**Hand-over after the visit: inspection robot for pig houses**

The customer makes farm-data equipment and sells it through dealers. They want a battery robot that travels along an overhead rail above the pens. It takes depth, colour and heat pictures of the animals and measures ammonia, hydrogen sulphide, carbon dioxide, temperature and humidity. Farmers can't walk every pen day and night, and people carry disease in. Volume: 150 a year, each with its first stretch of rail and a home station.

What they need:
- Ceiling fixings come every 2 m, and runs cover many pens. Nothing may hang more than 600 mm below the fixing face.
- Feed pipes run alongside: the robot may be at most 700 mm long and 350 mm wide over everything.
- One person hangs it and takes it off without dismantling the rail: 16 kg at most.
- At least 0.4 m/s, with repeatable stops at the pens. Rails are hung level.
- 24 V on board, 45 W average, 5 hours on a charge. It recharges unattended at the home end, where the barn has 24 V.
- A robot with a flat battery must move by hand with less than 50 N.
- IP65, in dust, damp and ammonia.
- It must stay on the rail when someone pushes its far end with 150 N, sideways or down. The end of the rail must take a 400 N knock from a robot at full speed.
- Dealers' fitters must reach the electronics while it hangs, and change air sensors without opening the rest.

The customer has an ordinary farm-equipment workshop: welding, machining, sheet metal, painting and assembly. Regular suppliers do castings, mouldings, rubber, extrusions, forgings, printed parts, springs, plating and circuit boards.

## Design

**What the rail has to carry**

My mass budget is 19 kg for the set: 12 for the robot and 7 for rails, hangers and dock. Adding up the robot's groups gives nearer 14 kg, so I size with 14 kg, or 137 N. That is 2 kg over: the robot must lose them, or the set's budget rise to 21. The harder case is the 150 N push on the far end.

A slotted channel with the trolley inside would collect dust on the lips where its wheels run. I take a closed 6063 tube, 60 high, 30 wide, wall 3, and run on top. Its second moment is (30 × 60³ − 24 × 54³)/12 = 225,000 mm⁴. Over 2 m it sags 137 × 2000³/(48 × 69,000 × 225,000) = 1.5 mm under the robot and 0.2 mm under itself. A 40 × 20 tube of the same wall would sag over 5 mm, and leave the side rollers little height to resist roll.

Long runs need intermediate hangers, and the robot must pass them. A bogie that straddles the rail would allow hangers only at the ends; a 4 m span already sags eight times as much under the robot. So the bogie is open on one side. A side hanger reaches in there at each rail joint, on a block that passes under the wheel flanges and over the lower rollers. With robot, push and 2 m of rail it carries about 315 N, 57 mm off its upright leg: 18 N m on the 62 × 5 left beside the bolt holes, or 70 MPa in S355. A sideways push is harder on it: 150 N × 400 mm = 60 N m at the ceiling bolts, or 230 MPa on the same section if no other hanger helps.

**Two wheels, and what keeps them down**

Two wheels stand in tandem, 128 apart, on an 8 mm plate of 6061. The tread is 106 across and the flange 118. I need about 18 N of pull: 4% of the 269 N on the tyres is 11 N, and 14 kg at 0.5 m/s² is 7 N. Geared motors would do that, but they add housings to seal, and a worm gear can't be pushed home when the battery is flat. I put a frameless motor in each hub, with a stator 65 across and 16 long. At 1 N m rated, two wheels give 2/0.053 = 38 N. At 0.75 N m/A that takes 1.3 A; the 4 A limit gives 3 N m.

The main box hangs below and the sensor pod behind it, so the centre of mass lies only about 4 mm ahead of the rear axle, by my estimate. Weight alone leaves the front tyre 137 × 4/128 = 4 N. A sprung keeper with two rollers under the rail adds 66 N to each wheel. The front tyre then has 70 N and, at a friction of 0.5, passes 35 N against 19 N at rated torque. At peak torque it would slip.

A push of 150 N down on the pod's end, 392 behind the rear axle, puts 150 × 392/128 − 4 = 455 N on the front keeper roller. Springs alone would let the 6 mm flange climb out. A 10 mm stop plate lets the cradle yield only 1 mm. The rear tyre then carries 137 + 150 + 455 N and about 100 N from the rear keeper roller, some 840 N in all, about 24 mm from the plate: 20 N m on an axle of 15 with a bore of 7, or 64 MPa in 303 stainless.

A sideways push rolls and yaws the robot. Four acetal rollers bear on the rail's inner side, two high and two low. The wheel flanges and two rollers on the stop plate hold the outer side. Roll is 150 × 190 = 28.5 N m on an arm of about 42, or 680 N; yaw puts some 500 N on the front guides. If one roller took both, its 6 mm pin, held in two seats 16 mm apart, would see about 140 MPa. Pushed toward the open side, the front flange takes up to 150 × 172.5/42.5 = 609 N, 57 mm below the axle: with the tyre's load 36 N m, or 115 MPa in the axle.

To hang the robot, the fitter takes out two bolts, draws out the stop plate and turns the knob 15 times. That pulls the cradle down 11 mm, and the robot goes on sideways. Until the plate is back, the 6 mm flanges alone would have to keep 14 kg from falling on the fitter, and without the springs 137 × 4/392 = 1.4 N on the pod's end starts to lift the front tyre. So the keeper base has an eye at its rear end, and a safety strap with a snap hook goes from there over the rail, behind the rear wheel. The way round is 260 mm and the strap 280, so a robot that slips off drops about 15 mm. It may swing, but it hangs. If strap and lid give only 2 mm, the jerk is 2 × 137 × 17/2 = 2,300 N, or 53 MPa at the eye's root of 10 × 25, 24 mm from the hole; strap and hook are bought for 5 kN.

The fitter hooks the strap before he lets go of the robot, and unhooks it once the plate is bolted. To take the robot off, he hooks it before he touches the bolts, and unhooks it with one hand while his other arm holds the robot on the rail. It would strike the side hangers, so it can't stay on: it is packed loose with each robot, and the model shows only its eye.

**Two boxes**

The main box is 264 × 380 × 135. Its height is a stack: 40 to the tray's top, with the downward cameras and charging receiver below; 72 for pad, battery and strap; 2 of air; 18 for the lid stiffener; 3 for the lid. The air sensors could go in the same floor, but then changing one would open the main box. They get a pod of their own with a door on two screws. The battery lies at the front on the other side, against the pod's weight.

For service the lid stays on the bogie. The tub and pod, about 7 kg, swing down 45° on two hinges, lowered by a damped stay. As they leave the shut position the stay takes about 7.2 × 9.81 × 136/76 = 126 N of its rated 180.

At 150 a year I don't want moulds or casting patterns for housings. They are 5052 sheet, 2 mm for walls and 3 mm for plates, laser-cut, bent, welded and powder-coated. The main box's walls and the lid's skirt are two bent pieces each, butt-welded 30 mm past a corner, clear of the bends. Sponge gaskets 8 thick, squeezed to 5.4, take up 1 mm of weld warp either way. Hubs, covers, axles and pins are turned, with the spigot and bearing seat of each wheel cover cut in one chucking. Base, cradle and roller beam are milled. The boxes' posts and bars are sawn from stock. The tyre is polyurethane cast on the hub, with ribs in two grooves, then turned true. Only the small service-socket insert is printed.

**Power, home station and wiring**

The battery holds 25.2 V × 10 Ah = 252 Wh, or 5.6 h at 45 W. Open contacts would corrode in ammonia, so charging is inductive, through an acetal plate in the floor. The transmitter stands on three studs on an arm at the front hanger. Set with a 4 mm gauge, it leaves 6.2 mm between the cores, against 8 allowed.

There is no holding brake: the motors hold the robot on level rail. When the motor relay drops, a 3.9 ohm resistor brakes both motors. Tags on the rail mark the stops, and encoders count between them.

The wheel leads run through the hollow axles, down inside the upright and through a grommet in the lid, with a service loop for the swinging tub. None of the robot's cables is outside. Each wheel's connector passes its tab washer and locknut, so a wheel comes off with the box shut.

**Order of assembly**

Keeper, upright and wheels make the bogie, which is bolted to the lid. The tub gets its fittings, its pod, the wired tray and the battery; then the lid, with the bogie on it, closes the tub. On site the rail is spliced and its joint levelled with four jack screws. The robot runs on, and the end hangers, dock and buffers close the rail.

**Check against the brief**

- Depth below the fixings: met, 527 mm of 600 to the probe's tip.
- Length and width: met, 630 mm of 700 over the sensors and 306 mm of 350 over antennas and hinges.
- Mass: about 14 kg of 16 by estimate; to be weighed.
- Fixings every 2 m: missed as drawn, with 1,869 mm from the front hanger's ceiling bolts to the side hanger's. The first rail must be 131 mm longer, and the last reach the next fixing. Over 2 m the rail sags 1.7 mm under the robot and itself.
- Speed: met, 1.5 turns a second on a 106 mm tread is 0.5 m/s, against 0.4.
- Repeatable stops: tags and encoders are there; to be tested.
- 24 V on board: met, with a battery of 25.2 V nominal.
- Five hours at 45 W: met on capacity, 5.6 h with a new battery and 5 h until it has lost 11%; the average draw is to be measured.
- Unattended charging: provided. At 2 A a full charge takes at least 5 h, and longer with the computer running.
- Pushing by hand: to be tested. At 1 m/s the braked motors add 1.9 A × 0.75/0.053 = 27 N to 11 N of rolling, so about 38 N.
- IP65: to be tested, above all at the seals of lid and wheels. Ammonia can crack the brass of sensor barrels, antenna jacks and panel nuts, so they must become stainless steel.
- 150 N on the far end: axle (115 MPa) and guide pins (140) stay under the 190 at which soft 303 can yield, and the side hanger (230) under the 355 of S355; the whole bogie is to be tested.
- 400 N knock: with the rail held lengthwise by the side hanger, the end hanger sees about 50 MPa. The robot's 1.75 J needs 9 mm of squeeze from a 30 mm buffer; to be tested.
- Hanging by one person: light enough by estimate, and the strap, once hooked, catches the robot while the stop plate is out; to be tried with one fitter, who has only one arm for the robot while he works the hook. He needs a catch that closes by itself, which isn't in the model yet.
- Access on the rail, and air sensors behind their own door: provided.

Some weak spots stay open. The pod runs about 250 mm past the rail's rear end, so the rear hanger must stand 400 mm or more from the wall; the buyer has yet to say whether his barns allow it. Grip at the front wheel depends on the springs. Taking the robot off needs a key and some patience. The safety strap helps only if the fitter hooks it, and while he hooks or unhooks it, only the flanges and his other arm keep the robot from falling, until it has that catch. A rail that isn't level would let a switched-off robot creep, so the fitter must check its level.

design.py (build123d, millimetres) builds the pieces and their assembly, and ends with product, the parts list, where each made piece names the folder of its shop programs. Its other words: bodies: what moves as one, the first standing still; joins: how the copies of a body hold; joints: a tree, each at 0 in the pose drawn; after: joints that move first; holds_by: the pair that keeps a setting, or hand, or load; stops: copies that meet at the end of a range; couples: gears, screws, belts and cables; springs: their two ends; cables: drawn only; order: each copy with the way it comes from, and how far; show: about six seconds of the product at work; stands: false if it is held, hung or bolted down; mounted: what a wall, door or bench holds; comes_out: pulls right out; yearly: how many are made in a year; spec: the ratings, loads, sizes and flows of such a product; drives: what moves each axis; tools: tool points with their payload. Part 1 of 4:

FILE: design.py
"""Rail-hung barn inspection robot: two hub-motor wheels, a sprung keeper, a main box with cameras, and an air-sensor pod.

x runs across the rail toward the upright, y along it from the front face, and heights count from the main box's floor.
"""
from math import degrees, sqrt

from build123d import *


# Sheet work
SHEET, PLATE = 2, 3
EDGE_R = 2
SEAM = 1.4
PAD_FREE, PAD = 3, 2  # sponge pads, free and squeezed
FOAM, FOAM_SET = 8, 5.4  # the gaskets of lid, door and covers, free and squeezed: they take up 1 of warp either way
FOAM_SUNK = 2  # a gasket stands free: this far into the face that it seals on, and the rest of its squeeze into its own rim
SLIP, SHEET_PLAY, BOND = 0.2, 0.5, 0.03  # machined pieces; bent and welded ones; a bonded round seat
SEAL_WASHER = {3: (3.2, 7, 0.5), 4: (4.3, 9, 0.8)}  # nylon: bore, outside, thickness
BONDED_WASHER = (4.5, 9, 1)  # stainless with a rubber lip
CHANNEL_BEND = 1.25  # inside radius over thickness
PITCH = {2: 0.4, 3: 0.5, 4: 0.7, 5: 0.8, 6: 1, 8: 1.25}
CLEAR = {2: 2.4, 3: 3.4, 4: 4.5, 5: 5.5, 6: 6.6, 8: 9}
CLINCH = {3: (4.2, 6.3, 1.5), 4: (5.4, 7.9, 2)}  # shank, body, height
STANDOFF_D = {3: 4.2, 4: 7.1}  # M2.5 takes the hole of M3
SINK_D = 9  # ISO 10642 M4
LEAD_IN = 0.4

# Main box
BOX_W, BOX_L, BOX_H, BOX_R = 264, 380, 135, 8
TUB_H = 112
WALL_RETURN = 30  # the butt welds lie this far behind two corners
RIM_W, RIM_GUSSET, RIM_HOLE = 8, 18, 9
HINGE, HINGE_R, HINGE_PIN, HINGE_PITCH, HINGE_REACH = 40, 4, 4, 25, 13.5  # square butt hinge: knuckle, pin, holes along and off its axis
HINGE_YS, HINGE_Z, HINGE_BAR = (60, 335), TUB_H + SEAM / 2, (10, HINGE, 12)  # on the upright's side
STAY_LID, STAY_TUB, STAY_BAR = (42, HINGE_Z + HINGE_REACH), (100, 20), (25, 10, 15)  # x and height of its ball studs in the rear face
STAY_SHUT, STAY_STROKE, STAY_D, STAY_ROD, STAY_STUD = 120, 50, 12, 4, 10  # drawn out, it holds the tub 45 degrees open
POST_U, POST_V, POST_CHAMFER, POST_PLAY = 20, 15, BOX_R - SHEET, 1  # the play is under the rim
POST_H = TUB_H - 2 * PLATE - POST_PLAY
POST_END, POST_SIDE_U, POST_SIDE_Z = (16, 8), 10, 4.5
SPACER_H = BOX_H - 2 * PLATE - POST_H
IN_X, IN_FRONT, IN_REAR = BOX_W / 2 - SHEET, SHEET, BOX_L - SHEET
CORNER_SCREWS = [(s * (IN_X - POST_END[0]), IN_FRONT + POST_END[1]) for s in (-1, 1)] + [(s * (IN_X - POST_END[1]), IN_REAR - POST_END[0]) for s in (-1, 1)]
WALL_SCREW_Z = (PLATE + POST_SIDE_Z, PLATE + POST_H - POST_SIDE_Z)
STIFFENER_X, STIFFENER_L, STIFFENER_H = (-56, 30), 330, 18

# Fittings in the walls
ANTENNA_Y, ANTENNA_PITCH, ANTENNA_Z, ANTENNA_OUT = 64, 24, 97, 28
ANTENNA_YS = [ANTENNA_Y + k * ANTENNA_PITCH for k in (-1, 0, 1)]
ANTENNA_LEAN = (-8, 0, 12)
LONG_WHIP = [(4.8, 8), (5.4, 70), (5, 103), (4.5, 104), (4.3, 122), (3.4, 126), (3.2, 143), (2.9, 144), (2.5, 176), (2.8, 176.5), (2.8, 182.5), (1.8, 184), (0, 184)]
SHORT_WHIP = [(4.6, 8), (4.6, 79.5), (3.4, 81), (0, 81)]
SMA_HOLE, SMA_D = 6.7, 6.35  # SMA, 1/4-36
PANEL_Y = 59
METER_Z, METER_FACE, METER_CUT = 68, (56, 32), (52, 28)
BUTTON_Z, BUTTON_D, BUTTON_BEZEL = 33, 19, 24
FRONT_SENSOR_Z, FRONT_SENSOR = 91, (18, 26, 9, 46)  # thread, collar, stand-out, length
SIDE_SENSOR_Y, SIDE_SENSOR_Z, SIDE_SENSOR = 600, 35, (14, 20, 7, 36)

# Inserts in the floor
CHARGER_Y, CHARGER_D, CHARGER_PCD, CHARGER_HOLE, CHARGER_RECESS = 79, 80, 68, 56, 1.5
CHARGER_RING = 6  # spacer rings in the gasket
CHARGER_FACE = CHARGER_RECESS - PAD - SHEET
THERMAL_Y, BEZEL_D, BEZEL_T, BEZEL_THREAD, BEZEL_H, BEZEL_RECESS = 193, 60, 1.5, 40, 12, 1
BEZEL_STEP_DS, BEZEL_STEP, BEZEL_EYE, GERMANIUM_D = (38, 47), 0.3, 21, 25
DEPTH_Y, STRIP_L, STRIP_W, STRIP_T = 312, 112, 40, 1.5
STRIP_SPOTS = [(-37, 20), (-12.5, 13), (12.5, 13), (37, 20)]  # x, diameter: the camera's two eyes, and two lamps between them
LAMP = (44, 20, 6)
INSERT_AT, INSERT_FACE, INSERT_BODY, INSERT_T = (106, 33), (40, 28), (34, 22), 1.2
SOCKET_SIZE, SOCKET_OFF = (28, 9), -4

# Inside the main box
TRAY_X, TRAY_Y, TRAY_Z, TRAY_FLANGE = (-88, 116), (26, 356), 40, 12
TRAY_SCREWS = [(x, y) for x in (-76, 104) for y in (56, 200, 324)]
TRAY_WAYS, TRAY_WAY_D = [(-4, 56), (56, 272), (92, 272)], 20
TRAY_NOTCH = (24, 14)  # passes the front sensor
BRACKET_Z, BRACKET_X, BRACKET_Y = 29, 38, (172, 338)
BRACKET_SCREWS = [(x, y) for x in (-30, 30) for y in (226, 282)]
DEPTH_HOLES, THERMAL_HOLES = 45, 14
BATTERY_AT, BATTERY = (52, 96), (80, 135, 68)
STRAP_W, STRAP_FOOT, LUG_W, LUG_H = 40, 16, 30, 12
STRAP_SCREWS = [(BATTERY_AT[0] + s * (BATTERY[0] / 2 + 12), BATTERY_AT[1] + k * 12) for s in (-1, 1) for k in (-1, 1)]
RADIO_AT, RADIO, RADIO_HOLES = (-46, 112), (48, 64, 20), 74
RESISTOR_AT, RESISTOR, RESISTOR_HOLES, RESISTOR_TAGS = (-44, 46), (50, 16, 16), (39.7, 21.4), 72
CONVERTERS_AT, CONVERTER, CONVERTER_HOLES = [(-36, 290), (-36, 330)], (46, 32, 18), 55
COMPUTER_AT, COMPUTER, COMPUTER_HOLES, COMPUTER_OFF = (44, 322), (85, 56), (58, 49), -10  # the Raspberry Pi B outline and holes
HEAT_SINK, USB_PITCH = (40, 34), 18
BOARD_T, BOARD_LIFT, BOARD_EDGE, BOARD_R = 1.6, 8, 5, 3
CONTROLLER_AT, CONTROLLER = (-30, 212), (80, 100)
CONTROLLER_SOCKETS = {"battery": (21, -43), "front sensor": (5, -44), "button": (-8, -43), "meter": (-21, -44), "charger": (-33, -26), "brake": (-33, -10),
                      "converter": (-33, 24), "pod": (-18, 44), "computer": (4, 44), "reader": (34, 31), "drive bus": (34, 15), "lamp": (34, 1), "drive power": (33, -20)}
DRIVER_AT, DRIVER = (58, 216), (80, 80)
DRIVER_SOCKETS = {"front motor": (33, -17), "rear motor": (33, 17), "front encoder": (-14, -34), "rear encoder": (-14, 34), "power": (-33, -16), "bus": (-34, 16)}
BRIDGES, BRIDGE = [(10, -17), (10, 17)], (11, 16, 3.5)  # HSSOP-36, its heat slug on top
BRIDGE_SINK, BRIDGE_SINK_HOLES = (20, 76, 20), [(10, -34), (10, 34)]
PLUG_H = 7

# Rail
RAIL_W, RAIL_H = 30, 60
RAIL_R = 3  # a tight corner, so that the flanges meet the flat of the side
RAIL_WALL, RAIL_Y, JOINT_Y = 3, (-480, 2100), 1420
RAIL_Z = 196
RAIL_TOP = RAIL_Z + RAIL_H
HANGER_T, HANGER_W, HANGER_H, HANGER_FOOT, HANGER_IN, HANGER_BEND = 5, 50, 180, 66, 70, 6
HANGER_BOLTS, CRUSH_D, CRUSH_WALL = (26, 52), 10, 1.5
BUFFER_D, BUFFER_L, BUFFER_STUD = 20, 30, 18
TAG_YS, TAG_Z, TAG = (156, 900), 227, (12, 2)  # they pass between the upper and lower guide blocks
SPLICE, SPLICE_Z, SPLICE_PITCH = (20, 160, 45), 231, 50
JACK_YS, JACK_THREAD = (-68, -12, 12, 68), 18  # two jack screws in each length of rail
SIDE_BLOCK, SIDE_FOOT, SIDE_TOE = (40, 80, 30), 25, 20  # the outer rollers pass under the block, and the flanges over it
DOCK_T, DOCK_W, DOCK_BEND, DOCK_FOOT = 4, 60, 5, 60
DOCK_RIB_X, DOCK_RIB, DOCK_RIB_SHORT = 22, 25, 35  # inner face, depth, and how far short of the transmitter's middle it ends
DOCK_GAP, DOCK_LIFT = 4, 15  # set with a gauge under the charger plate, it leaves 6.2 between the cores; the studs give 9 up and down
TRANSMITTER, TRANSMITTER_PCD, TRANSMITTER_THREAD, DOCK_STUD_L = (80, 20), 40, 10, 45

# Wheels: lengths along the axle count from the rail's middle
BOGIE_Y, WHEELBASE = 156, 128
WHEEL_YS = (BOGIE_Y - WHEELBASE / 2, BOGIE_Y + WHEELBASE / 2)
TREAD_R, FLANGE_R, BARREL_R, TYRE_SEAT_R, RECESS_R = 53, 59, 48, 46, 47
AXLE_Z = RAIL_TOP + TREAD_R
BOSS_FACE, FLANGE_OUT, FLANGE_IN, TYRE_OUT, HUB_END = -31, -25, -17.5, -4, 22
FACING = FLANGE_IN + 2  # the tyre runs on up the flange, half a millimetre from the rail
TYRE_LOCKS, TYRE_LOCK_R = [(-3, 0), (6, 9)], 44.5  # grooves in the hub
BOSS_R, BOSS_FOOT_R, COVER_R, CAP_R, COVER_PCD = 34.5, 37.5, 46.8, 18, 83
COVER_T, SPIGOT_L = 4, 6
COVER_SEAT = FLANGE_OUT + COVER_T
OUTER_BORE_R, INNER_BORE_R, SPIGOT_PLAY = 38, 36.5, 0.02
ORING_CORD, GROOVE_DEEP, GROOVE_W, GROOVE_AT = 1.5, 1.2, 2, 2
BEARING_BORE, BEARING_OD, BEARING_W = 15, 32, 9  # 6002, locates the wheel
FLOAT_BORE, FLOAT_W, FLOAT_GAP = 20, 7, 0.3  # 6804, slides on the axle
OUTER_BEARING, INNER_BEARING, BEARING_BOSS_R = -20, 13, 20.5
SEAL_BORE, SEAL_OD, SEAL_W, SEAL_AT = 20, 28, 4, 23  # DIN 3760
RELIEF_R, RELIEF_FLOOR = 33, -24
CAP_L, CAP_FLOOR, CAP_BORE_R, BUSH_L, PRESS = 7, 1.5, 15, 4, 0.02
MAGNET_D, MAGNET_L = 6, 3
STACK_AT, STACK_L, STATOR_BORE, TEETH, POLES = -9.5, 16, 18, 18, 20
ROTOR_AT, ROTOR_L = -10.5, 18
BACK_IRON, POLE_T, AIR_GAP = 3, 2, 0.5  # the rotor's steel ring, its magnets, and their gap to the teeth
STATOR_R = OUTER_BORE_R - BACK_IRON - POLE_T - AIR_GAP
COIL_R, COIL_W = 22, 7.6  # the coils start clear of the covers' bearing bosses
AXLE_END, AXLE_TIP, AXLE_BORE, AXLE_COLLAR, AXLE_FLATS = -21, 47, 7, 23, 13
PLUG_ROOM, POTTING_L = (9, 10), 10  # the room's diameter and depth
KEY_W, KEY_L, KEY_DEEP = 6, 12, 3.5  # DIN 6885
LEAD_SLOT, LEAD_SLOT_W = (6, 19.5), 5
ENCODER_D, ENCODER_HOLES = 19, 13
TAB_ARM, LOCKNUT_D, LOCKNUT_T = 22, 25, 5  # KM2, M15 x 1
CONNECTOR_X, CONNECTOR_Z, CONNECTOR_D = 64, (235, 285), 12  # it passes the tab washer and the locknut

# Upright
UPRIGHT_X, UPRIGHT_L, UPRIGHT_TOP, UPRIGHT_R = (29, 92), 164, 325, 4
UPRIGHT_T = 8
UPRIGHT_BACK = UPRIGHT_X[0] + UPRIGHT_T
UPRIGHT_FOOT = BOX_H + SHEET_PLAY
BAR, BAR_Z = 8, (150, 270)
COVER_SCREW_Y, COVER_SCREW_Z = UPRIGHT_L / 2 - SHEET - BAR / 2, 189
COVER_PIN_Y, COVER_PIN_L, COVER_PIN_D, COVER_PIN_FLANGE, COVER_PIN_SINK = 45, 8, 4, (5.5, 1), 7  # ISO 13918 UT
FOOT_SCREWS = [(s * 40, z) for s in (-1, 1) for z in (141.5, 154)]
FOOT_DOWELS, DOWEL_D = [(s * 20, 147.5) for s in (-1, 1)], 5
GUIDE_Y, GUIDE_ZS, GUIDE_D, GUIDE_L = 54, (209, 245), 12, 12  # low and high on the rail's inner side
GUIDE_X = (RAIL_W + GUIDE_D) / 2 + SLIP
GUIDES = [(s * GUIDE_Y, z) for z in GUIDE_ZS for s in (-1, 1)]
GUIDE_BLOCK, GUIDE_WINDOW, GUIDE_HOLES, GUIDE_PIN = (12.5, 34, 20), (16, 12.4, 2), 25, 6
READER, READER_HOLES, READER_WAY = (8, 52, 24), 42, 12
GROMMET_AT, GROMMET_D = (66, 180), 24
GROMMET_WAYS = {"front motor": (4, -5), "front encoder": (-3, -6), "rear motor": (4, 5), "rear encoder": (-3, 6), "reader": (-7, 0)}

# Keeper
BASE_X, BASE_L, STOP_TOP = -55, 120, 170
STOP_T, KEEPER_YIELD = 10, 1
BASE_TOP, CRADLE_Z = STOP_TOP - STOP_T, STOP_TOP + KEEPER_YIELD
KEEPER_DROP = CRADLE_Z - BASE_TOP  # 5 more than the flanges' height
STOP_BOLTS, STOP_THREAD = [(-40, s * 37) for s in (-1, 1)], 12
BASE_BOLTS = [(x, s * 52) for x in (-40, 14) for s in (-1, 1)]
BASE_POCKET = (-33, 28, 56, 15, 6.5)  # x, width, length, depth, corner
DRAIN_D, DRAIN_W, DRAIN_DEEP = 4, 5, 2
SAFETY_EYE = (10, 36, 10, 12)  # x, reach behind the base, thickness, hole: a loose strap from here over the rail catches the robot while the keeper stop is out
BOLT_RING = 7  # bore of the O-rings round the base bolts
SLIDE_X, SLIDE_Y, SLIDE_D, SLIDE_L, SLIDE_DEEP = -4, 26, 8, 40, 14
SLIDE_BUSH, SLIDE_PLAY = (SLIDE_D, 10, 15), 0.08  # ISO 3547: bore, outside, length; the play comes off the pins, and lets both rollers bear
SPRING_Y, SPRING_OD, SPRING_WIRE, SPRING_FITTED, SPRING_FREE, SPRING_SEAT, SPRING_COILS = 9, 14, 1.8, 40, 53, 8, 10  # 66 N on each wheel
SLIDES, SPRINGS = [(SLIDE_X, s * SLIDE_Y) for s in (-1, 1)], [(SLIDE_X, s * SPRING_Y) for s in (-1, 1)]
ROLLER_D, PIN_HEAD_D, PIN_HEAD_L, PIN_END, PIN_RECESS = 18, 17, 8, -33, (10, 4)
PIN_D, PIN_PRESS, PIN_SHIM = 10, 0.04, (12, 0.5)
ROLLER_BEARING, ROLLER_BORE, ROLLER_PRESS = (15, 4), 13, 0.08  # 6700: outside, width
ROLLER_Z = RAIL_Z - ROLLER_D / 2
BEAM_X, BEAM_L, BEAM_Z, EYE_D = (17, 27), 145, 177, 20
CRADLE_L, CHEEK_W, CHEEK_X, CHEEK_H = 106, 10, -36, 20
WEB_X, WEB_H, BEAM_H, TONGUE_T = -14, 16, 16, 5
BEAM_SCREW_Y, BEAM_SCREW_Z = (CRADLE_L - CHEEK_W) / 2, 184
KNOB_X, KNOB_SPAN, KNOB_COLLAR, KNOB_SHANK = -30, 25, 6, 30
KNOB_PLATE, KNOB_PLATE_SCREWS = ((-42, -23), (-12, 12)), [(-37, -7), (-37, 7)]
KNOB_PLATE_Z, KNOB_GAP = CRADLE_Z + TONGUE_T, 1  # the knob stands clear while the robot runs
KNOB_Z = KNOB_PLATE_Z + SHEET + KNOB_GAP
OUTER_POST_Y, OUTER_POST_D, OUTER_SPIGOT_D = 28, 17, 14
OUTER_Z, OUTER_D, OUTER_L, OUTER_BORE, OUTER_CLIP = 198.5, 20, 10, 10, (8, 16, 1)  # low on the rail's outer side; DIN 6799
OUTER_POSTS = [(-(RAIL_W + OUTER_D) / 2 - SLIP, s * OUTER_POST_Y) for s in (-1, 1)]

# Sensor pod
POD_X, POD_Y, POD_Z, POD_R = (-86, 2), (BOX_L + PAD, 580), (-51, 124), 6
BULKHEAD_Y = POD_Y[1] + PLATE  # its rear face
DOOR_X, DOOR_Y, DOOR_Z, DOOR_LINE_Z = -111, (409, POD_Y[1] - SEAM), (-46, 122), 108
BACK_X, BACK_Y, END_Y = 20, (POD_Y[0], POD_Y[1] - SHEET_PLAY), (BULKHEAD_Y + SEAM, 612)
DOOR_SCREWS = [(420, 82), (420, -19)]
COLLAR_Y, COLLAR_Z, DOOR_GASKET_W = (429, 561), (-39, 115), 10  # round the door's opening
DOOR_PIN_X, DOOR_PIN_PITCH, DOOR_EYE, DOOR_SWING = -102, 110, 6, 15  # the door is hooked on its pins while it stands this many degrees open
BACK_OPENING = (412, 550), (-36, 14)
BACK_SCREWS = [(y, z) for y in (398, 564) for z in (-34, 107)]
END_SCREW_Y, END_SCREW_Z = 602, (83, -18)
END_POST_L, DRAW_IN = 2 * (END_Y[1] - PLATE - END_SCREW_Y), 15  # the screws that draw the end cap on stand this far inside its rim
VENT_Z, VENT_THREAD, VENT_D = 14, 8, 12
BULKHEAD_WINDOW, REAR_SENSOR_AT = ((-76, -8), (4, 110)), (-42, 91)
POD_BOLTS, POD_WAY, POD_STUD_L = [(x, z) for x in (-58, -26) for z in (22, 92)], (-42, 57, 16), 25
BACKING, BACKING_T, POD_RING = (64, 100), 4, 12
PORT_X, PORT_Y, PORT_PITCH, PORT_D, PORT_L, PORT_THREAD = -46, 468, 56, 25, 11, 20  # M20 x 1.5
PORTS = [(PORT_X, PORT_Y + k * PORT_PITCH) for k in (-1, 0, 1)]
PROBE_AT, PROBE_D, PROBE_L = (-63, 558), 27, 40
AIR_AT, AIR_BOARD, AIR_LIFT = (482, 66), (70, 100), 10
AIR_SOCKETS = {"ammonia": (-29, -30), "hydrogen sulphide": (-29, -10), "carbon dioxide": (-29, 10), "climate": (-29, 30), "bus": (4, -44), "side sensor": (4, 44), "rear sensor": (17, 44)}

FLOOR_Z = PROBE_L - POD_Z[0]  # the main box's floor above the probe's tip

# The way that a piece's own z points
UP, DOWN, LEFT, RIGHT, FRONT, REAR = (0, 0, 0), (180, 0, 0), (0, -90, 0), (0, 90, 0), (90, 0, 0), (-90, 0, 0)
ON = (Align.CENTER, Align.CENTER, Align.MIN)
UNDER = (Align.CENTER, Align.CENTER, Align.MAX)


def mid(span):
    return (span[0] + span[1]) / 2


def size(span):
    return span[1] - span[0]


def inset(span, by):
    return span[0] + by, span[1] - by


def corners(pitch, at=(0, 0)):
    return [(at[0] + i * pitch[0] / 2, at[1] + k * pitch[1] / 2) for i in (-1, 1) for k in (-1, 1)]


def board_holes(board, at=(0, 0)):
    return corners((board[0] - 2 * BOARD_EDGE, board[1] - 2 * BOARD_EDGE), at)


def panel(u, v, radius=0, mode=Mode.ADD):
    """A rectangle over two spans, in the open sketch."""
    with Locations((mid(u), mid(v))):
        if radius:
            RectangleRounded(size(u), size(v), radius, mode=mode)
        else:
            Rectangle(size(u), size(v), mode=mode)


def ring(u, v, radius, width):
    """A band inside a rounded rectangle, in the open sketch."""
    panel(u, v, radius)
    panel(inset(u, width), inset(v, width), max(radius - width, 1), Mode.SUBTRACT)


def half_section(points):
    """The outline (radius, z) of a turned piece."""
    with BuildSketch(Plane.XZ) as section:
        with BuildLine():
            Polyline(*points, close=True)
        make_face()
    return section.sketch


def tapped(d, depth):
    """A blind thread with its deeper core hole, at the open locations."""
    Cylinder(d / 2, depth, align=UNDER, mode=Mode.SUBTRACT)
    Cylinder(round(d - PITCH[d], 1) / 2, depth + 3 * PITCH[d], align=UNDER, mode=Mode.SUBTRACT)


def lead_in(d):
    """Chamfers the mouth of a bore, at the open locations."""
    Cone(d / 2 - LEAD_IN, d / 2 + LEAD_IN, 2 * LEAD_IN, align=UNDER, mode=Mode.SUBTRACT)


def dowel_seat(d, depth):
    """A blind reamed hole that grips its dowel, at the open locations."""
    Hole((d - PRESS) / 2, depth)
    Hole(d / 2 - 0.1, depth + 0.6)
    lead_in(d)


def hexagon(flats, z0, z1, mode=Mode.ADD):
    with BuildSketch(Plane.XY.offset(z0)) as outline:
        RegularPolygon(flats / 2, 6, major_radius=False)
    extrude(outline.sketch, amount=z1 - z0, mode=mode)


def rim_of(part, axis, end):
    """The outer edges of the first (0) or last (-1) face along an axis."""
    return part.faces().sort_by(axis)[end].outer_wire().edges()


# ---------------------------------------------------------------- rail

RAIL_X = (-RAIL_W / 2, RAIL_W / 2)
HANGER_Y = inset(RAIL_Y, HANGER_IN)
TRAVEL = (HANGER_Y[0] + BUFFER_L + TREAD_R - WHEEL_YS[0], HANGER_Y[1] - BUFFER_L - TREAD_R - WHEEL_YS[1])
HANGER_BOLT_YS = [HANGER_Y[0] - b for b in HANGER_BOLTS] + [HANGER_Y[1] + b for b in HANGER_BOLTS]
SPLICE_BOLT_YS = [JOINT_Y + s * SPLICE_PITCH / 2 for s in (-1, 1)]
JACK_X, JACK_HOLE_YS = RAIL_X[0] + RAIL_WALL + SPLICE[0] / 2, [JOINT_Y + y for y in JACK_YS]
SPLICE_FOOT, CRUSH_HOLE = RAIL_TOP - RAIL_WALL - SPLICE[2], CRUSH_D + SHEET_PLAY
RAIL_SPAN, END_RAIL_SPAN = (RAIL_Y[0], JOINT_Y), (JOINT_Y, RAIL_Y[1])


def between(span, values):
    return [value for value in values if span[0] < value < span[1]]


def rail_length(span):
    """Origin: the middle of the underside, abreast of the robot's front face."""
    with BuildPart() as rail:
        with BuildSketch(Plane.XZ.offset(-span[1])):
            panel(RAIL_X, (0, RAIL_H), RAIL_R)
            panel(inset(RAIL_X, RAIL_WALL), inset((0, RAIL_H), RAIL_WALL), mode=Mode.SUBTRACT)
        extrude(amount=size(span))
        with Locations(*[(0, y, 0) for y in between(span, HANGER_BOLT_YS)], *[(JACK_X, y, 0) for y in between(span, JACK_HOLE_YS)]):
            Hole(CLEAR[6] / 2, RAIL_WALL)
        with Locations(*[(0, y, RAIL_H) for y in between(span, HANGER_BOLT_YS)]):
            Hole(CRUSH_HOLE / 2, RAIL_WALL)
        with Locations(*[Location((RAIL_X[0], y, SPLICE_Z - RAIL_Z), LEFT) for y in between(span, SPLICE_BOLT_YS)]):
            Hole(CLEAR[8] / 2, RAIL_WALL)
    return rail.part


def make_rail():
    return rail_length(RAIL_SPAN)


def make_end_rail():
    """The run's last length, cut to suit the barn"""
    return rail_length(END_RAIL_SPAN)


SPLICE_BEVEL = 2  # clears the tube's inside corner


def splice_bolts(x, z):
    return [Location((x, s * SPLICE_PITCH / 2, z), LEFT) for s in (-1, 1)]


def make_splice():
    """Goes loosely into both lengths of rail. Its jack screws, turned by a key through the underside, stand on their heads and press it up under both running faces"""
    with BuildPart() as splice:
        Box(*SPLICE, align=ON)
        chamfer(splice.edges().filter_by(Axis.Y).group_by(Axis.Z)[-1].sort_by(Axis.X)[0], SPLICE_BEVEL)
        with Locations(*splice_bolts(0, SPLICE_Z - SPLICE_FOOT)):
            Hole(8 / 2, SPLICE[0])
        with Locations(*[Location((0, y, 0), DOWN) for y in JACK_YS]):
            tapped(6, JACK_THREAD)
    return splice.part


def make_side_block():
    """Holds the side hanger clear of the wheels"""
    with BuildPart() as block:
        Box(*SIDE_BLOCK)
        with Locations(*splice_bolts(0, 0)):
            Hole(CLEAR[8] / 2, SIDE_BLOCK[0])
    return block.part


SIDE_X, SIDE_H = RAIL_X[0] - SIDE_BLOCK[0] - HANGER_T, RAIL_TOP + HANGER_H - SPLICE_Z


def make_side_hanger():
    """Hangs the rail at each joint from the bogie's open side, so that the robot runs past it"""
    with BuildPart() as hanger:
        with BuildSketch(Plane.XZ):
            ring((SIDE_X, 3 * SIDE_FOOT), (-3 * SIDE_TOE, SIDE_H), HANGER_BEND + HANGER_T, HANGER_T)
            panel((SIDE_X, SIDE_FOOT), (-SIDE_TOE, SIDE_H), mode=Mode.INTERSECT)
        extrude(amount=SIDE_BLOCK[1] / 2, both=True)
        with Locations(*splice_bolts(SIDE_X, 0), *[(0, s * SPLICE_PITCH / 2, SIDE_H) for s in (-1, 1)]):
            Hole(CLEAR[8] / 2, HANGER_T)
    return hanger.part


DOCK_Y, DOCK_BACK = CHARGER_Y + TRAVEL[0], RAIL_Y[0] - DOCK_T
TRANSMITTER_Z = CHARGER_FACE - DOCK_GAP - TRANSMITTER[1]
DOCK_SHELF = TRANSMITTER_Z - DOCK_LIFT
DOCK_FLOOR, DOCK_END = DOCK_SHELF - DOCK_T, DOCK_Y + TRANSMITTER[0] / 2
DOCK_STUDS = [(p.position.X, p.position.Y + DOCK_Y) for p in PolarLocations(TRANSMITTER_PCD / 2, 3, -90).local_locations]


def make_dock_arm():
    """Holds the transmitter under the charger plate when the robot stands at the front buffer"""
    with BuildPart() as arm:
        with BuildSketch(Plane.YZ):
            ring((DOCK_BACK, 0), (DOCK_FLOOR, RAIL_Z), DOCK_BEND + DOCK_T, DOCK_T)
            panel((DOCK_BACK, DOCK_END), (DOCK_FLOOR, RAIL_Z), mode=Mode.INTERSECT)
            panel((DOCK_BACK + DOCK_FOOT, 0), (0, RAIL_Z), mode=Mode.SUBTRACT)
        extrude(amount=DOCK_W / 2, both=True)
        with Locations(*[(0, y, RAIL_Z) for y in HANGER_BOLT_YS[:2]], *[(x, y, DOCK_FLOOR) for x, y in DOCK_STUDS]):
            Hole(CLEAR[6] / 2, DOCK_T)
    return arm.part


def make_dock_rib():
    """Two are welded into the arm, and make a channel of it. Lies flat: x along the rail, y the height"""
    back, top, heel, toe = RAIL_Y[0], RAIL_Z - DOCK_T, DOCK_BACK + DOCK_FOOT, DOCK_Y - DOCK_RIB_SHORT
    with BuildPart() as rib:
        with BuildSketch() as outline:
            Polygon((heel, top), (back, top), (back, DOCK_SHELF), (toe, DOCK_SHELF), (toe, DOCK_SHELF + DOCK_T), (back + DOCK_RIB, DOCK_SHELF + DOCK_RIB),
                    (back + DOCK_RIB, top - DOCK_RIB), (heel, top - DOCK_T), align=None)
            chamfer(outline.vertices().group_by(Axis.X)[0], DOCK_BEND + 1)
            fillet(outline.vertices().filter_by_position(Axis.X, back + DOCK_RIB - 1, back + DOCK_RIB + 1), DOCK_RIB / 2)
        extrude(amount=PLATE)
    return rib.part


def make_hanger():
    """Hangs an end of the rail from the ceiling and carries its buffer; the rear one stands 400 or more from the wall, for the pod"""
    with BuildPart() as hanger:
        with BuildSketch(Plane.YZ):
            ring((0, 3 * HANGER_FOOT), (0, HANGER_H), HANGER_BEND + HANGER_T, HANGER_T)
            panel((0, HANGER_FOOT), (0, HANGER_H), mode=Mode.INTERSECT)
        extrude(amount=HANGER_W / 2, both=True)
        with Locations(*[(0, y, 0) for y in HANGER_BOLTS]):
            Hole(CLEAR[6] / 2, 2 * HANGER_T)
        with Locations(*[(0, y, HANGER_H) for y in HANGER_BOLTS]):
            Hole(CLEAR[8] / 2, 2 * HANGER_T)
        with Locations(Location((0, 0, TREAD_R), FRONT)):
            Hole(CLEAR[6] / 2, 2 * HANGER_T)
    return hanger.part


CRUSH_L = RAIL_H - RAIL_WALL


def make_crush_sleeve():
    """Dropped in through the rail's top wall, it stands on the bottom one, round a hanger bolt"""
    with BuildPart() as sleeve:
        Cylinder(CRUSH_D / 2, CRUSH_L, align=ON)
        Hole(CRUSH_D / 2 - CRUSH_WALL)
    return sleeve.part


# ---------------------------------------------------------------- wheels, each about z

def cover_screws(z, turn=UP):
    return [Pos(0, 0, z) * spot * Rot(*turn) for spot in PolarLocations(COVER_PCD / 2, 6, 30).local_locations]


TYRE_SEAT = [(TYRE_SEAT_R, FLANGE_IN), *[spot for a, b in TYRE_LOCKS for spot in ((TYRE_SEAT_R, a), (TYRE_LOCK_R, a), (TYRE_LOCK_R, b), (TYRE_SEAT_R, b))], (TYRE_SEAT_R, HUB_END)]
HUB_OUTSIDE = [(FLANGE_R - 0.5, FLANGE_OUT), (FLANGE_R, FLANGE_OUT + 0.5), (FLANGE_R, FLANGE_IN), *TYRE_SEAT]
HUB_INSIDE = [(INNER_BORE_R + 0.5, HUB_END), (INNER_BORE_R, HUB_END - 1), (INNER_BORE_R, ROTOR_AT + ROTOR_L), (OUTER_BORE_R, ROTOR_AT + ROTOR_L), (OUTER_BORE_R, COVER_SEAT + 1),
              (OUTER_BORE_R + 0.5, COVER_SEAT), (RECESS_R, COVER_SEAT), (RECESS_R, FLANGE_OUT + 0.4), (RECESS_R + 0.4, FLANGE_OUT)]
COVER_THREAD = 8


def make_hub():
    with BuildPart() as hub:
        revolve(half_section(HUB_OUTSIDE + HUB_INSIDE), Axis.Z)
        with Locations(*cover_screws(COVER_SEAT, DOWN), *cover_screws(HUB_END)):
            tapped(3, COVER_THREAD)
    return hub.part


TYRE_SHOULDERS = {TYRE_OUT: 3, HUB_END: 1}  # radii


def make_tyre():
    """Its ribs lie in the hub's grooves, and its facing keeps the flange off the rail."""
    with BuildPart() as tyre:
        with BuildSketch(Plane.XZ) as section:
            with BuildLine():
                Polyline(*TYRE_SEAT, (TREAD_R, HUB_END), (TREAD_R, TYRE_OUT), (BARREL_R, TYRE_OUT), (BARREL_R, FACING), (FLANGE_R - 0.5, FACING), (FLANGE_R, FACING - 0.5),
                         (FLANGE_R, FLANGE_IN), close=True)
            make_face()
            for z, radius in TYRE_SHOULDERS.items():
                fillet(section.vertices().sort_by_distance((TREAD_R, z))[0], radius)
        revolve(axis=Axis.Z)
    return tyre.part


def spigot(bore_r, root, way):
    """From the root of a cover's spigot, past its O-ring groove, to its tip."""
    r = bore_r - SPIGOT_PLAY
    floor = bore_r - GROOVE_DEEP
    steps = [(r, 0), (r, GROOVE_AT), (floor, GROOVE_AT), (floor, GROOVE_AT + GROOVE_W), (r, GROOVE_AT + GROOVE_W), (r, SPIGOT_L - 0.5), (r - 0.5, SPIGOT_L)]
    return [(x, root + way * z) for x, z in steps]


OUTER_FACE = OUTER_BEARING + FLOAT_W
SEAT_R = (BEARING_OD - PRESS) / 2  # N7, for a turning outer ring
OUTER_COVER_FRONT = [(BOSS_R, BOSS_FACE), (BOSS_FOOT_R, FLANGE_OUT), (COVER_R - 0.4, FLANGE_OUT), (COVER_R, FLANGE_OUT + 0.4)]
OUTER_COVER_BACK = [(COVER_R, COVER_SEAT), *spigot(OUTER_BORE_R, COVER_SEAT, 1), (BEARING_BOSS_R, COVER_SEAT + SPIGOT_L), (BEARING_BOSS_R, OUTER_FACE - 0.5), (BEARING_BOSS_R - 0.5, OUTER_FACE)]
OUTER_COVER_BORE = [(SEAT_R + 0.5, OUTER_FACE), (SEAT_R, OUTER_FACE - 0.5), (SEAT_R, OUTER_BEARING), (SEAL_OD / 2, OUTER_BEARING)]
OUTER_COVER_MOUTH = [(SEAL_OD / 2, BOSS_FACE + CAP_L), (CAP_R, BOSS_FACE + CAP_L), (CAP_R, BOSS_FACE + 0.5), (CAP_R + 0.5, BOSS_FACE)]


def make_outer_cover():
    with BuildPart() as cover:
        revolve(half_section(OUTER_COVER_FRONT + OUTER_COVER_BACK + OUTER_COVER_BORE + OUTER_COVER_MOUTH), Axis.Z)
        with BuildSketch(Plane.XY.offset(RELIEF_FLOOR)):  # room for the winding
            Circle(RELIEF_R)
            Circle(BEARING_BOSS_R, mode=Mode.SUBTRACT)
        extrude(amount=OUTER_FACE - RELIEF_FLOOR, mode=Mode.SUBTRACT)
        with Locations(*cover_screws(COVER_SEAT)):
            Hole(CLEAR[3] / 2, COVER_T)
    return cover.part


WHEEL_END = SEAL_AT + SEAL_W
INNER_COVER_FRONT = [(CAP_R - 0.5, WHEEL_END), (CAP_R + 0.5, HUB_END + COVER_T), (TYRE_SEAT_R - 1, HUB_END + COVER_T), (TYRE_SEAT_R - 0.5, HUB_END + COVER_T - 0.5)]
INNER_COVER_BACK = [(TYRE_SEAT_R - 0.5, HUB_END), *spigot(INNER_BORE_R, HUB_END, -1), (BEARING_BOSS_R, HUB_END - SPIGOT_L), (BEARING_BOSS_R, INNER_BEARING + 0.5), (BEARING_BOSS_R - 0.5, INNER_BEARING)]
INNER_COVER_BORE = [(SEAT_R + 0.5, INNER_BEARING), (SEAT_R, INNER_BEARING + 0.5), (SEAT_R, INNER_BEARING + BEARING_W), (SEAL_OD / 2 - 1, INNER_BEARING + BEARING_W)]
INNER_COVER_MOUTH = [(SEAL_OD / 2 - 1, SEAL_AT), (SEAL_OD / 2, SEAL_AT), (SEAL_OD / 2, WHEEL_END - 0.5), (SEAL_OD / 2 + 0.3, WHEEL_END)]


def make_inner_cover():
    """On the upright's side of the wheel"""
    with BuildPart() as cover:
        revolve(half_section(INNER_COVER_FRONT + INNER_COVER_BACK + INNER_COVER_BORE + INNER_COVER_MOUTH), Axis.Z)
        with BuildSketch(Plane.XY.offset(INNER_BEARING)):
            Circle(RELIEF_R)
            Circle(BEARING_BOSS_R, mode=Mode.SUBTRACT)
        extrude(amount=HUB_END - INNER_BEARING, mode=Mode.SUBTRACT)
        with Locations(*cover_screws(HUB_END)):
            Hole(CLEAR[3] / 2, COVER_T)
    return cover.part


def chamfered(radius, length, c=0.4):
    return [(radius - c, 0), (radius, c), (radius, length - c), (radius - c, length)]


CAP_OUTSIDE = chamfered(CAP_R + 0.03, CAP_L)
CAP_INSIDE = [(CAP_BORE_R + 0.4, CAP_L), (CAP_BORE_R, CAP_L - 0.4), (CAP_BORE_R, CAP_FLOOR), (0, CAP_FLOOR)]


def make_cap():
    """Closes the outer cover and shields the encoder's magnet."""
    with BuildPart() as cap:
        revolve(half_section([(0, 0), *CAP_OUTSIDE, *CAP_INSIDE]), Axis.Z)
    return cap.part


BUSH_OUTSIDE = chamfered(CAP_BORE_R - BOND, BUSH_L, 0.6)
MAGNET_SEAT = MAGNET_D + 0.1


def make_magnet_bush():
    """Keeps the diametrically magnetised disc off the steel cap"""
    with BuildPart() as bush:
        revolve(half_section([(0, 0), *BUSH_OUTSIDE, (0, BUSH_L)]), Axis.Z)
        with Locations((0, 0, BUSH_L)):
            Hole(MAGNET_SEAT / 2, MAGNET_L)
    return bush.part


FLOAT_R, STATOR_SEAT_R, COLLAR_AT = (FLOAT_BORE - 0.02) / 2, (STATOR_BORE - BOND) / 2, OUTER_FACE + FLOAT_GAP  # g6 in the floating bearing
AXLE_OUTSIDE = [(FLOAT_R - 0.4, AXLE_END), (FLOAT_R, AXLE_END + 0.4), (FLOAT_R, COLLAR_AT), (AXLE_COLLAR / 2, COLLAR_AT), (AXLE_COLLAR / 2, STACK_AT),
                (STATOR_SEAT_R, STACK_AT), (STATOR_SEAT_R, INNER_BEARING - 0.3), (STATOR_SEAT_R - 0.3, INNER_BEARING), (BEARING_BORE / 2, INNER_BEARING),
                (BEARING_BORE / 2, AXLE_TIP - 0.8), (BEARING_BORE / 2 - 0.8, AXLE_TIP)]
KEY_AT, FLATS_AT, ENCODER_THREAD = STACK_AT + STACK_L / 2, UPRIGHT_BACK - 1, 4.5


def make_axle():
    """Stands still, with keyway, lead slot and flats to the sides, where bending doesn't stress it; the leads leave through its bore"""
    with BuildPart() as axle:
        revolve(half_section([(AXLE_BORE / 2, AXLE_END), *AXLE_OUTSIDE, (AXLE_BORE / 2, AXLE_TIP)]), Axis.Z)
        with Locations((0, 0, AXLE_END)):
            Hole(PLUG_ROOM[0] / 2, PLUG_ROOM[1])
        with BuildSketch(Plane.YZ.offset(STATOR_BORE / 2 - KEY_DEEP)):
            with Locations((0, KEY_AT)):
                SlotOverall(KEY_L, KEY_W, rotation=90)
        extrude(amount=KEY_W, mode=Mode.SUBTRACT)
        with BuildSketch(Plane.YZ):
            with Locations((0, mid(LEAD_SLOT))):
                SlotOverall(size(LEAD_SLOT), LEAD_SLOT_W, rotation=90)
        extrude(amount=-AXLE_COLLAR, mode=Mode.SUBTRACT)
        with BuildSketch(Plane.XY.offset(FLATS_AT)):
            Circle(AXLE_COLLAR)
            Rectangle(AXLE_FLATS, AXLE_COLLAR, mode=Mode.SUBTRACT)
        extrude(amount=AXLE_TIP - FLATS_AT, mode=Mode.SUBTRACT)
        with Locations(*[Location((s * ENCODER_HOLES / 2, 0, AXLE_END), DOWN) for s in (-1, 1)]):
            tapped(2, ENCODER_THREAD)
    return axle.part


SPACER_L, SPACER_BORE = UPRIGHT_X[0] - INNER_BEARING - BEARING_W, BEARING_BORE + 0.1
SPACER_OUTSIDE = chamfered(SEAL_BORE / 2, SPACER_L)


def make_axle_spacer():
    """The seal's lip runs on it"""
    with BuildPart() as spacer:
        revolve(half_section([(SPACER_BORE / 2, 0), *SPACER_OUTSIDE, (SPACER_BORE / 2, SPACER_L)]), Axis.Z)
    return spacer.part


def make_tab_washer():
    """Takes the motor's torque from the axle's flats into the upright"""
    with BuildPart() as washer:
        with BuildSketch():
            Circle(LOCKNUT_D / 2)
            SlotCenterPoint((TAB_ARM / 2, 0), (TAB_ARM, 0), 13)
            with Locations((TAB_ARM, 0)):
                Circle(CLEAR[4] / 2, mode=Mode.SUBTRACT)
        extrude(amount=SHEET)
        with BuildSketch():
            Circle(BEARING_BORE / 2 + 0.15)
            Rectangle(LOCKNUT_D, AXLE_FLATS + 0.3, mode=Mode.INTERSECT)
        extrude(amount=SHEET, mode=Mode.SUBTRACT)
    return washer.part


def make_encoder_board():
    with BuildPart() as board:
        Cylinder(ENCODER_D / 2, BOARD_T, align=ON)
        with GridLocations(ENCODER_HOLES, 0, 2, 1):
            Hole(1.1)
    return board.part


def make_stator():
    with BuildPart() as stator:
        with BuildSketch():
            Circle(STATOR_R)
            Circle(STATOR_R - 2, mode=Mode.SUBTRACT)
            with PolarLocations(STATOR_R, TEETH, 180 / TEETH):
                Rectangle(6, 2, mode=Mode.SUBTRACT)
            with PolarLocations(STATOR_R - 8, TEETH):
                Rectangle(14, 4)
            Circle(STATOR_R - 13)
            Circle(STATOR_BORE / 2, mode=Mode.SUBTRACT)
            with Locations((STATOR_BORE / 2, 0)):
                Rectangle(2 * (KEY_W - KEY_DEEP + 0.3), KEY_W, mode=Mode.SUBTRACT)
        extrude(amount=STACK_L)
    return stator.part


def make_winding():
    with BuildPart() as coil:
        with BuildSketch(Plane.YZ.offset(COIL_R)):
            with Locations((0, STACK_L / 2)):
                RectangleRounded(COIL_W, STACK_L + 7, 3)
                Rectangle(4, STACK_L, mode=Mode.SUBTRACT)
        extrude(amount=STATOR_R - 2.5 - COIL_R)
    with BuildPart() as winding:
        with PolarLocations(0, TEETH):
            add(coil.part)
        with BuildSketch(Plane.XY.offset(STACK_L + 1)):  # the ring that joins the phases
            Circle(COIL_R + 2)
            Circle(COIL_R - 1, mode=Mode.SUBTRACT)
        extrude(amount=3.5)
    return winding.part

def make_rotor():
    with BuildPart() as rotor:
        with BuildSketch():
            Circle(OUTER_BORE_R - 0.03)
            Circle(STATOR_R + AIR_GAP, mode=Mode.SUBTRACT)
            with PolarLocations(STATOR_R + AIR_GAP, POLES):
                Rectangle(2 * POLE_T, 1, mode=Mode.SUBTRACT)
        extrude(amount=ROTOR_L)
    return rotor.part


def make_key():
    with BuildPart() as key:
        with BuildSketch(Plane.YZ):
            SlotOverall(KEY_L, KEY_W, rotation=90)
        extrude(amount=KEY_W)
    return key.part


def make_lip_seal():
    with BuildPart() as seal:
        r, outer = SEAL_BORE / 2, SEAL_OD / 2
        revolve(half_section([(outer, 0), (outer, SEAL_W), (r + 0.6, SEAL_W), (r - 0.2, 1.5), (r + 0.6, 0.5), (r + 1.6, 3), (outer - 1, 3), (outer - 1, 0)]), Axis.Z)
    return seal.part


def make_locknut():
    with BuildPart() as nut:
        with BuildSketch():
            Circle(LOCKNUT_D / 2)
            Circle(BEARING_BORE / 2, mode=Mode.SUBTRACT)
            with PolarLocations(LOCKNUT_D / 2, 4):
                Rectangle(4, 4, mode=Mode.SUBTRACT)
        extrude(amount=LOCKNUT_T)
    return nut.part


# ---------------------------------------------------------------- upright

PLATE_L, PLATE_TOP = UPRIGHT_L - 2 * (SHEET + SHEET_PLAY), UPRIGHT_TOP - PLATE - COVER_PIN_FLANGE[1]
UPRIGHT_HOLES = {  # (y from the middle, height)
    "axle": [(y - BOGIE_Y, AXLE_Z) for y in WHEEL_YS],
    "tab": [(y - BOGIE_Y, AXLE_Z - TAB_ARM) for y in WHEEL_YS],
    "cover": [(s * COVER_SCREW_Y, COVER_SCREW_Z) for s in (-1, 1)],
    "guide": [(y + s * GUIDE_HOLES / 2, z) for y, z in GUIDES for s in (-1, 1)],
    "reader": [(s * READER_HOLES / 2, TAG_Z) for s in (-1, 1)],
}
UPRIGHT_WINDOW = ((-42, 42), (264, 306), 8)
COVER_PIN_HOLES = [(s * COVER_PIN_Y, PLATE_TOP, UPRIGHT_T / 2) for s in (-1, 1)]


def make_upright_plate():
    """Lies flat: x along the rail, y the height, z its thickness."""
    bores = {"axle": BEARING_BORE + PRESS, "tab": 4, "cover": CLEAR[3], "guide": CLEAR[4], "reader": 3}
    with BuildPart() as plate:
        with BuildSketch():
            panel((-PLATE_L / 2, PLATE_L / 2), (UPRIGHT_FOOT, PLATE_TOP))
            for name, d in bores.items():
                with Locations(*UPRIGHT_HOLES[name]):
                    Circle(d / 2, mode=Mode.SUBTRACT)
            for spots, d in ((FOOT_SCREWS, CLEAR[6]), (FOOT_DOWELS, DOWEL_D + PRESS), ([(0, TAG_Z)], READER_WAY)):
                with Locations(*spots):
                    Circle(d / 2, mode=Mode.SUBTRACT)
        extrude(amount=UPRIGHT_T)
        with BuildSketch(Plane.XY.offset(UPRIGHT_T)):
            panel(*UPRIGHT_WINDOW)
        extrude(amount=PLATE - UPRIGHT_T, mode=Mode.SUBTRACT)
        for spots, d in ((UPRIGHT_HOLES["axle"], BEARING_BORE), (FOOT_DOWELS, DOWEL_D)):
            with Locations(*[Location((y, z, 0), DOWN) for y, z in spots]):
                lead_in(d)
        with Locations(*[Location(spot, REAR) for spot in COVER_PIN_HOLES]):
            CounterSinkHole(CLEAR[4] / 2, COVER_PIN_SINK / 2, COVER_PIN_L + 1, 90)
    return plate.part


UPRIGHT_Y = (-UPRIGHT_L / 2, UPRIGHT_L / 2)


def make_upright_cover():
    with BuildPart() as cover:
        with BuildSketch():
            ring((0, UPRIGHT_X[1]), UPRIGHT_Y, UPRIGHT_R, SHEET)
            panel(UPRIGHT_X, UPRIGHT_Y, mode=Mode.INTERSECT)
        extrude(amount=UPRIGHT_TOP - PLATE - UPRIGHT_FOOT)
    return cover.part


def make_upright_top():
    with BuildPart() as top:
        with BuildSketch() as outline:
            panel(UPRIGHT_X, UPRIGHT_Y)
            fillet(outline.vertices().group_by(Axis.X)[-1], UPRIGHT_R)
        extrude(amount=PLATE)
        fillet(rim_of(top, Axis.Z, -1), EDGE_R)
    return top.part


def make_cover_bar():
    """Welded into the upright's cover for its screws"""
    with BuildPart() as bar:
        Box(BAR, BAR, size(BAR_Z), align=ON)
        with Locations(Location((0, 0, COVER_SCREW_Z - BAR_Z[0]), LEFT)):
            Hole(3 / 2, BAR)
    return bar.part


GUIDE_BLOCK_X = (UPRIGHT_X[0] - GUIDE_X - GUIDE_BLOCK[0], UPRIGHT_X[0] - GUIDE_X)


def make_guide_block():
    """Holds the roller's pin at both ends. Origin: under the roller's axis"""
    with BuildPart() as block:
        with BuildSketch():
            panel(GUIDE_BLOCK_X, (-GUIDE_BLOCK[1] / 2, GUIDE_BLOCK[1] / 2))
            Circle((GUIDE_PIN + BOND) / 2, mode=Mode.SUBTRACT)
        extrude(amount=GUIDE_BLOCK[2])
        with BuildSketch(Plane.YZ):
            with Locations((0, GUIDE_BLOCK[2] / 2)):
                RectangleRounded(*GUIDE_WINDOW)
        extrude(amount=GUIDE_BLOCK[0], both=True, mode=Mode.SUBTRACT)
        with Locations(*[Location((0, s * GUIDE_HOLES / 2, GUIDE_BLOCK[2] / 2), RIGHT) for s in (-1, 1)]):
            Hole(4 / 2, GUIDE_BLOCK[0])
    return block.part


GUIDE_OUTSIDE, GUIDE_BORE = chamfered(GUIDE_D / 2, GUIDE_L, 0.5), GUIDE_PIN + 0.1


def make_guide_roller():
    """Meets the rail's inner side: the low ones take roll against the flanges, the high ones against the outer rollers"""
    with BuildPart() as roller:
        revolve(half_section([(GUIDE_BORE / 2, 0), *GUIDE_OUTSIDE, (GUIDE_BORE / 2, GUIDE_L)]), Axis.Z)
    return roller.part


# ---------------------------------------------------------------- keeper

BASE_H, BASE_THREAD, FOOT_THREAD, DOWEL_DEEP = BASE_TOP - BOX_H, 16, 14, 9
SPRING_FLOOR = CRADLE_Z + SPRING_SEAT - SPRING_FITTED


def base_outline():
    with BuildSketch() as outline:
        panel((BASE_X, UPRIGHT_X[0]), (-BASE_L / 2, BASE_L / 2))
        fillet(outline.vertices().group_by(Axis.X)[0], 3)
    return outline.sketch


def make_keeper_base():
    """The upright's foot. Origin: on the lid, under the rail, midway between the wheels."""
    with BuildPart() as base:
        eye_x, reach, thick, hole = SAFETY_EYE
        with BuildSketch() as plan:
            add(base_outline())
            panel((eye_x - thick / 2, eye_x + thick / 2), (0, BASE_L / 2 + reach))
            fillet(plan.vertices().filter_by(lambda v: abs(v.X - eye_x) < thick and v.Y > 0), 4)
        extrude(amount=BASE_H)
        with Locations(Location((eye_x + thick / 2, BASE_L / 2 + reach - hole, BASE_H / 2), RIGHT)):
            Hole(hole / 2, thick)
        x, width, length, depth, corner = BASE_POCKET
        with BuildSketch():
            with Locations((x, 0)):
                RectangleRounded(width, length, corner)
        extrude(amount=depth, mode=Mode.SUBTRACT)
        with Locations(*[(x, y, BASE_H) for x, y in SLIDES]):
            dowel_seat(SLIDE_D, SLIDE_DEEP)
        with Locations(*[(x, y, BASE_H) for x, y in STOP_BOLTS]):
            tapped(6, STOP_THREAD)
        with Locations(*[(x, y, BASE_H) for x, y in SPRINGS]):
            Hole(SPRING_OD / 2 + 0.5, BASE_TOP - SPRING_FLOOR)
            Hole(DRAIN_D / 2, BASE_H)
        with BuildSketch():  # the spring pockets drain to the outer side
            with Locations(*[((BASE_X + x) / 2, y) for x, y in SPRINGS]):
                SlotCenterToCenter(SLIDE_X - BASE_X, DRAIN_W)
        extrude(amount=DRAIN_DEEP, mode=Mode.SUBTRACT)
        with Locations((KNOB_X, 0, BASE_H)):
            Hole(5 / 2, BASE_H - depth)
        with Locations(*[Location((x, y, 0), DOWN) for x, y in BASE_BOLTS]):
            tapped(6, BASE_THREAD)
            Hole(BOLT_RING / 2 + ORING_CORD, GROOVE_DEEP)
        with Locations(*[Location((UPRIGHT_X[0], y, z - BOX_H), RIGHT) for y, z in FOOT_SCREWS]):
            tapped(6, FOOT_THREAD)
        with Locations(*[Location((UPRIGHT_X[0], y, z - BOX_H), RIGHT) for y, z in FOOT_DOWELS]):
            dowel_seat(DOWEL_D, DOWEL_DEEP)
    return base.part


SLIDE_FOOT_R, SLIDE_FOOT_L, SLIDE_SHANK_R = (SLIDE_D - PRESS + PIN_PRESS) / 2, SLIDE_DEEP - 1, (SLIDE_D - SLIDE_PLAY) / 2
SLIDE_OUTSIDE = [(SLIDE_FOOT_R - 0.3, 0), (SLIDE_FOOT_R, 0.6), (SLIDE_FOOT_R, SLIDE_FOOT_L), (SLIDE_SHANK_R, SLIDE_FOOT_L + 0.5), (SLIDE_SHANK_R, SLIDE_L - 0.6), (SLIDE_SHANK_R - 0.3, SLIDE_L)]


def make_slide_pin():
    """Its foot is pressed into the base, and its shank runs in the cradle's bush"""
    with BuildPart() as pin:
        revolve(half_section([(0, 0), *SLIDE_OUTSIDE, (PIN_CENTRE / sqrt(3), SLIDE_L), (0, SLIDE_L - PIN_CENTRE)]), Axis.Z)
    return pin.part


STOP_NOTCHES = [(KNOB_X - 4, 4), (SLIDE_X - SPRING_OD / 2 - 2, SPRING_Y + SPRING_OD / 2 + 2), (SLIDE_X - SLIDE_D / 2 - 1, SLIDE_Y + SLIDE_D / 2 + 1)]  # x, half width


def make_keeper_stop():
    """Closes the bogie round the rail: it carries the outer rollers, and lets the cradle yield only 1 mm.

    Its fingers butt on the upright plate, and its notch passes knob, springs and slide pins
    """
    with BuildPart() as stop:
        with BuildSketch() as outline:
            add(base_outline())
            for x, half in STOP_NOTCHES:
                panel((x, 2 * UPRIGHT_X[0]), (-half, half), mode=Mode.SUBTRACT)
            fillet(outline.vertices().filter_by(lambda v: v.X > BASE_X + 5), 1.5)
            for spots, d in ((STOP_BOLTS, CLEAR[6]), (OUTER_POSTS, OUTER_SPIGOT_D)):
                with Locations(*spots):
                    Circle(d / 2, mode=Mode.SUBTRACT)
        extrude(amount=STOP_T)
        with Locations(*[(x, y, STOP_T) for x, y in OUTER_POSTS]):
            lead_in(OUTER_SPIGOT_D)
    return stop.part


OUTER_SEAT = OUTER_Z - STOP_TOP
CLIP_GROOVE = (OUTER_SEAT + OUTER_L + SLIP, OUTER_SEAT + OUTER_L + SLIP + OUTER_CLIP[2] + 0.05)
OUTER_TIP, JOURNAL_R, OUTER_SPIGOT_R = OUTER_SEAT + OUTER_L + 3, (OUTER_BORE - 0.1) / 2, (OUTER_SPIGOT_D + PIN_PRESS) / 2
OUTER_POST_FOOT = [(OUTER_SPIGOT_R - 0.5, SHEET_PLAY - STOP_T), (OUTER_SPIGOT_R, SHEET_PLAY + 1 - STOP_T), (OUTER_SPIGOT_R, 0), (OUTER_POST_D / 2, 0)]
OUTER_POST_HEAD = [(OUTER_POST_D / 2, OUTER_SEAT - 1), (OUTER_POST_D / 2 - 1, OUTER_SEAT), (JOURNAL_R, OUTER_SEAT), (JOURNAL_R, OUTER_TIP - 0.4), (JOURNAL_R - 0.4, OUTER_TIP)]


def make_outer_post():
    """Origin: its shoulder on the keeper stop."""
    with BuildPart() as post:
        revolve(half_section([(0, OUTER_POST_FOOT[0][1]), *OUTER_POST_FOOT, *OUTER_POST_HEAD, (0, OUTER_TIP)]), Axis.Z)
        with BuildSketch(Plane.XZ):
            panel((OUTER_CLIP[0] / 2, OUTER_BORE), CLIP_GROOVE)
        revolve(axis=Axis.Z, mode=Mode.SUBTRACT)
    return post.part


OUTER_OUTSIDE = chamfered(OUTER_D / 2, OUTER_L, 0.5)


def make_outer_roller():
    """Keeps the rail's foot from swinging out of the bogie's open side"""
    with BuildPart() as roller:
        revolve(half_section([(OUTER_BORE / 2, 0), *OUTER_OUTSIDE, (OUTER_BORE / 2, OUTER_L)]), Axis.Z)
    return roller.part


def make_knob_plate():
    """Takes the wear under the knob."""
    with BuildPart() as plate:
        with BuildSketch():
            panel(*KNOB_PLATE, 3)
            for spots, d in (([(KNOB_X, 0)], CLEAR[5]), (KNOB_PLATE_SCREWS, CLEAR[4])):
                with Locations(*spots):
                    Circle(d / 2, mode=Mode.SUBTRACT)
        extrude(amount=SHEET)
    return plate.part


BEAM_THREAD, CRADLE_R = 13.5, 4.5
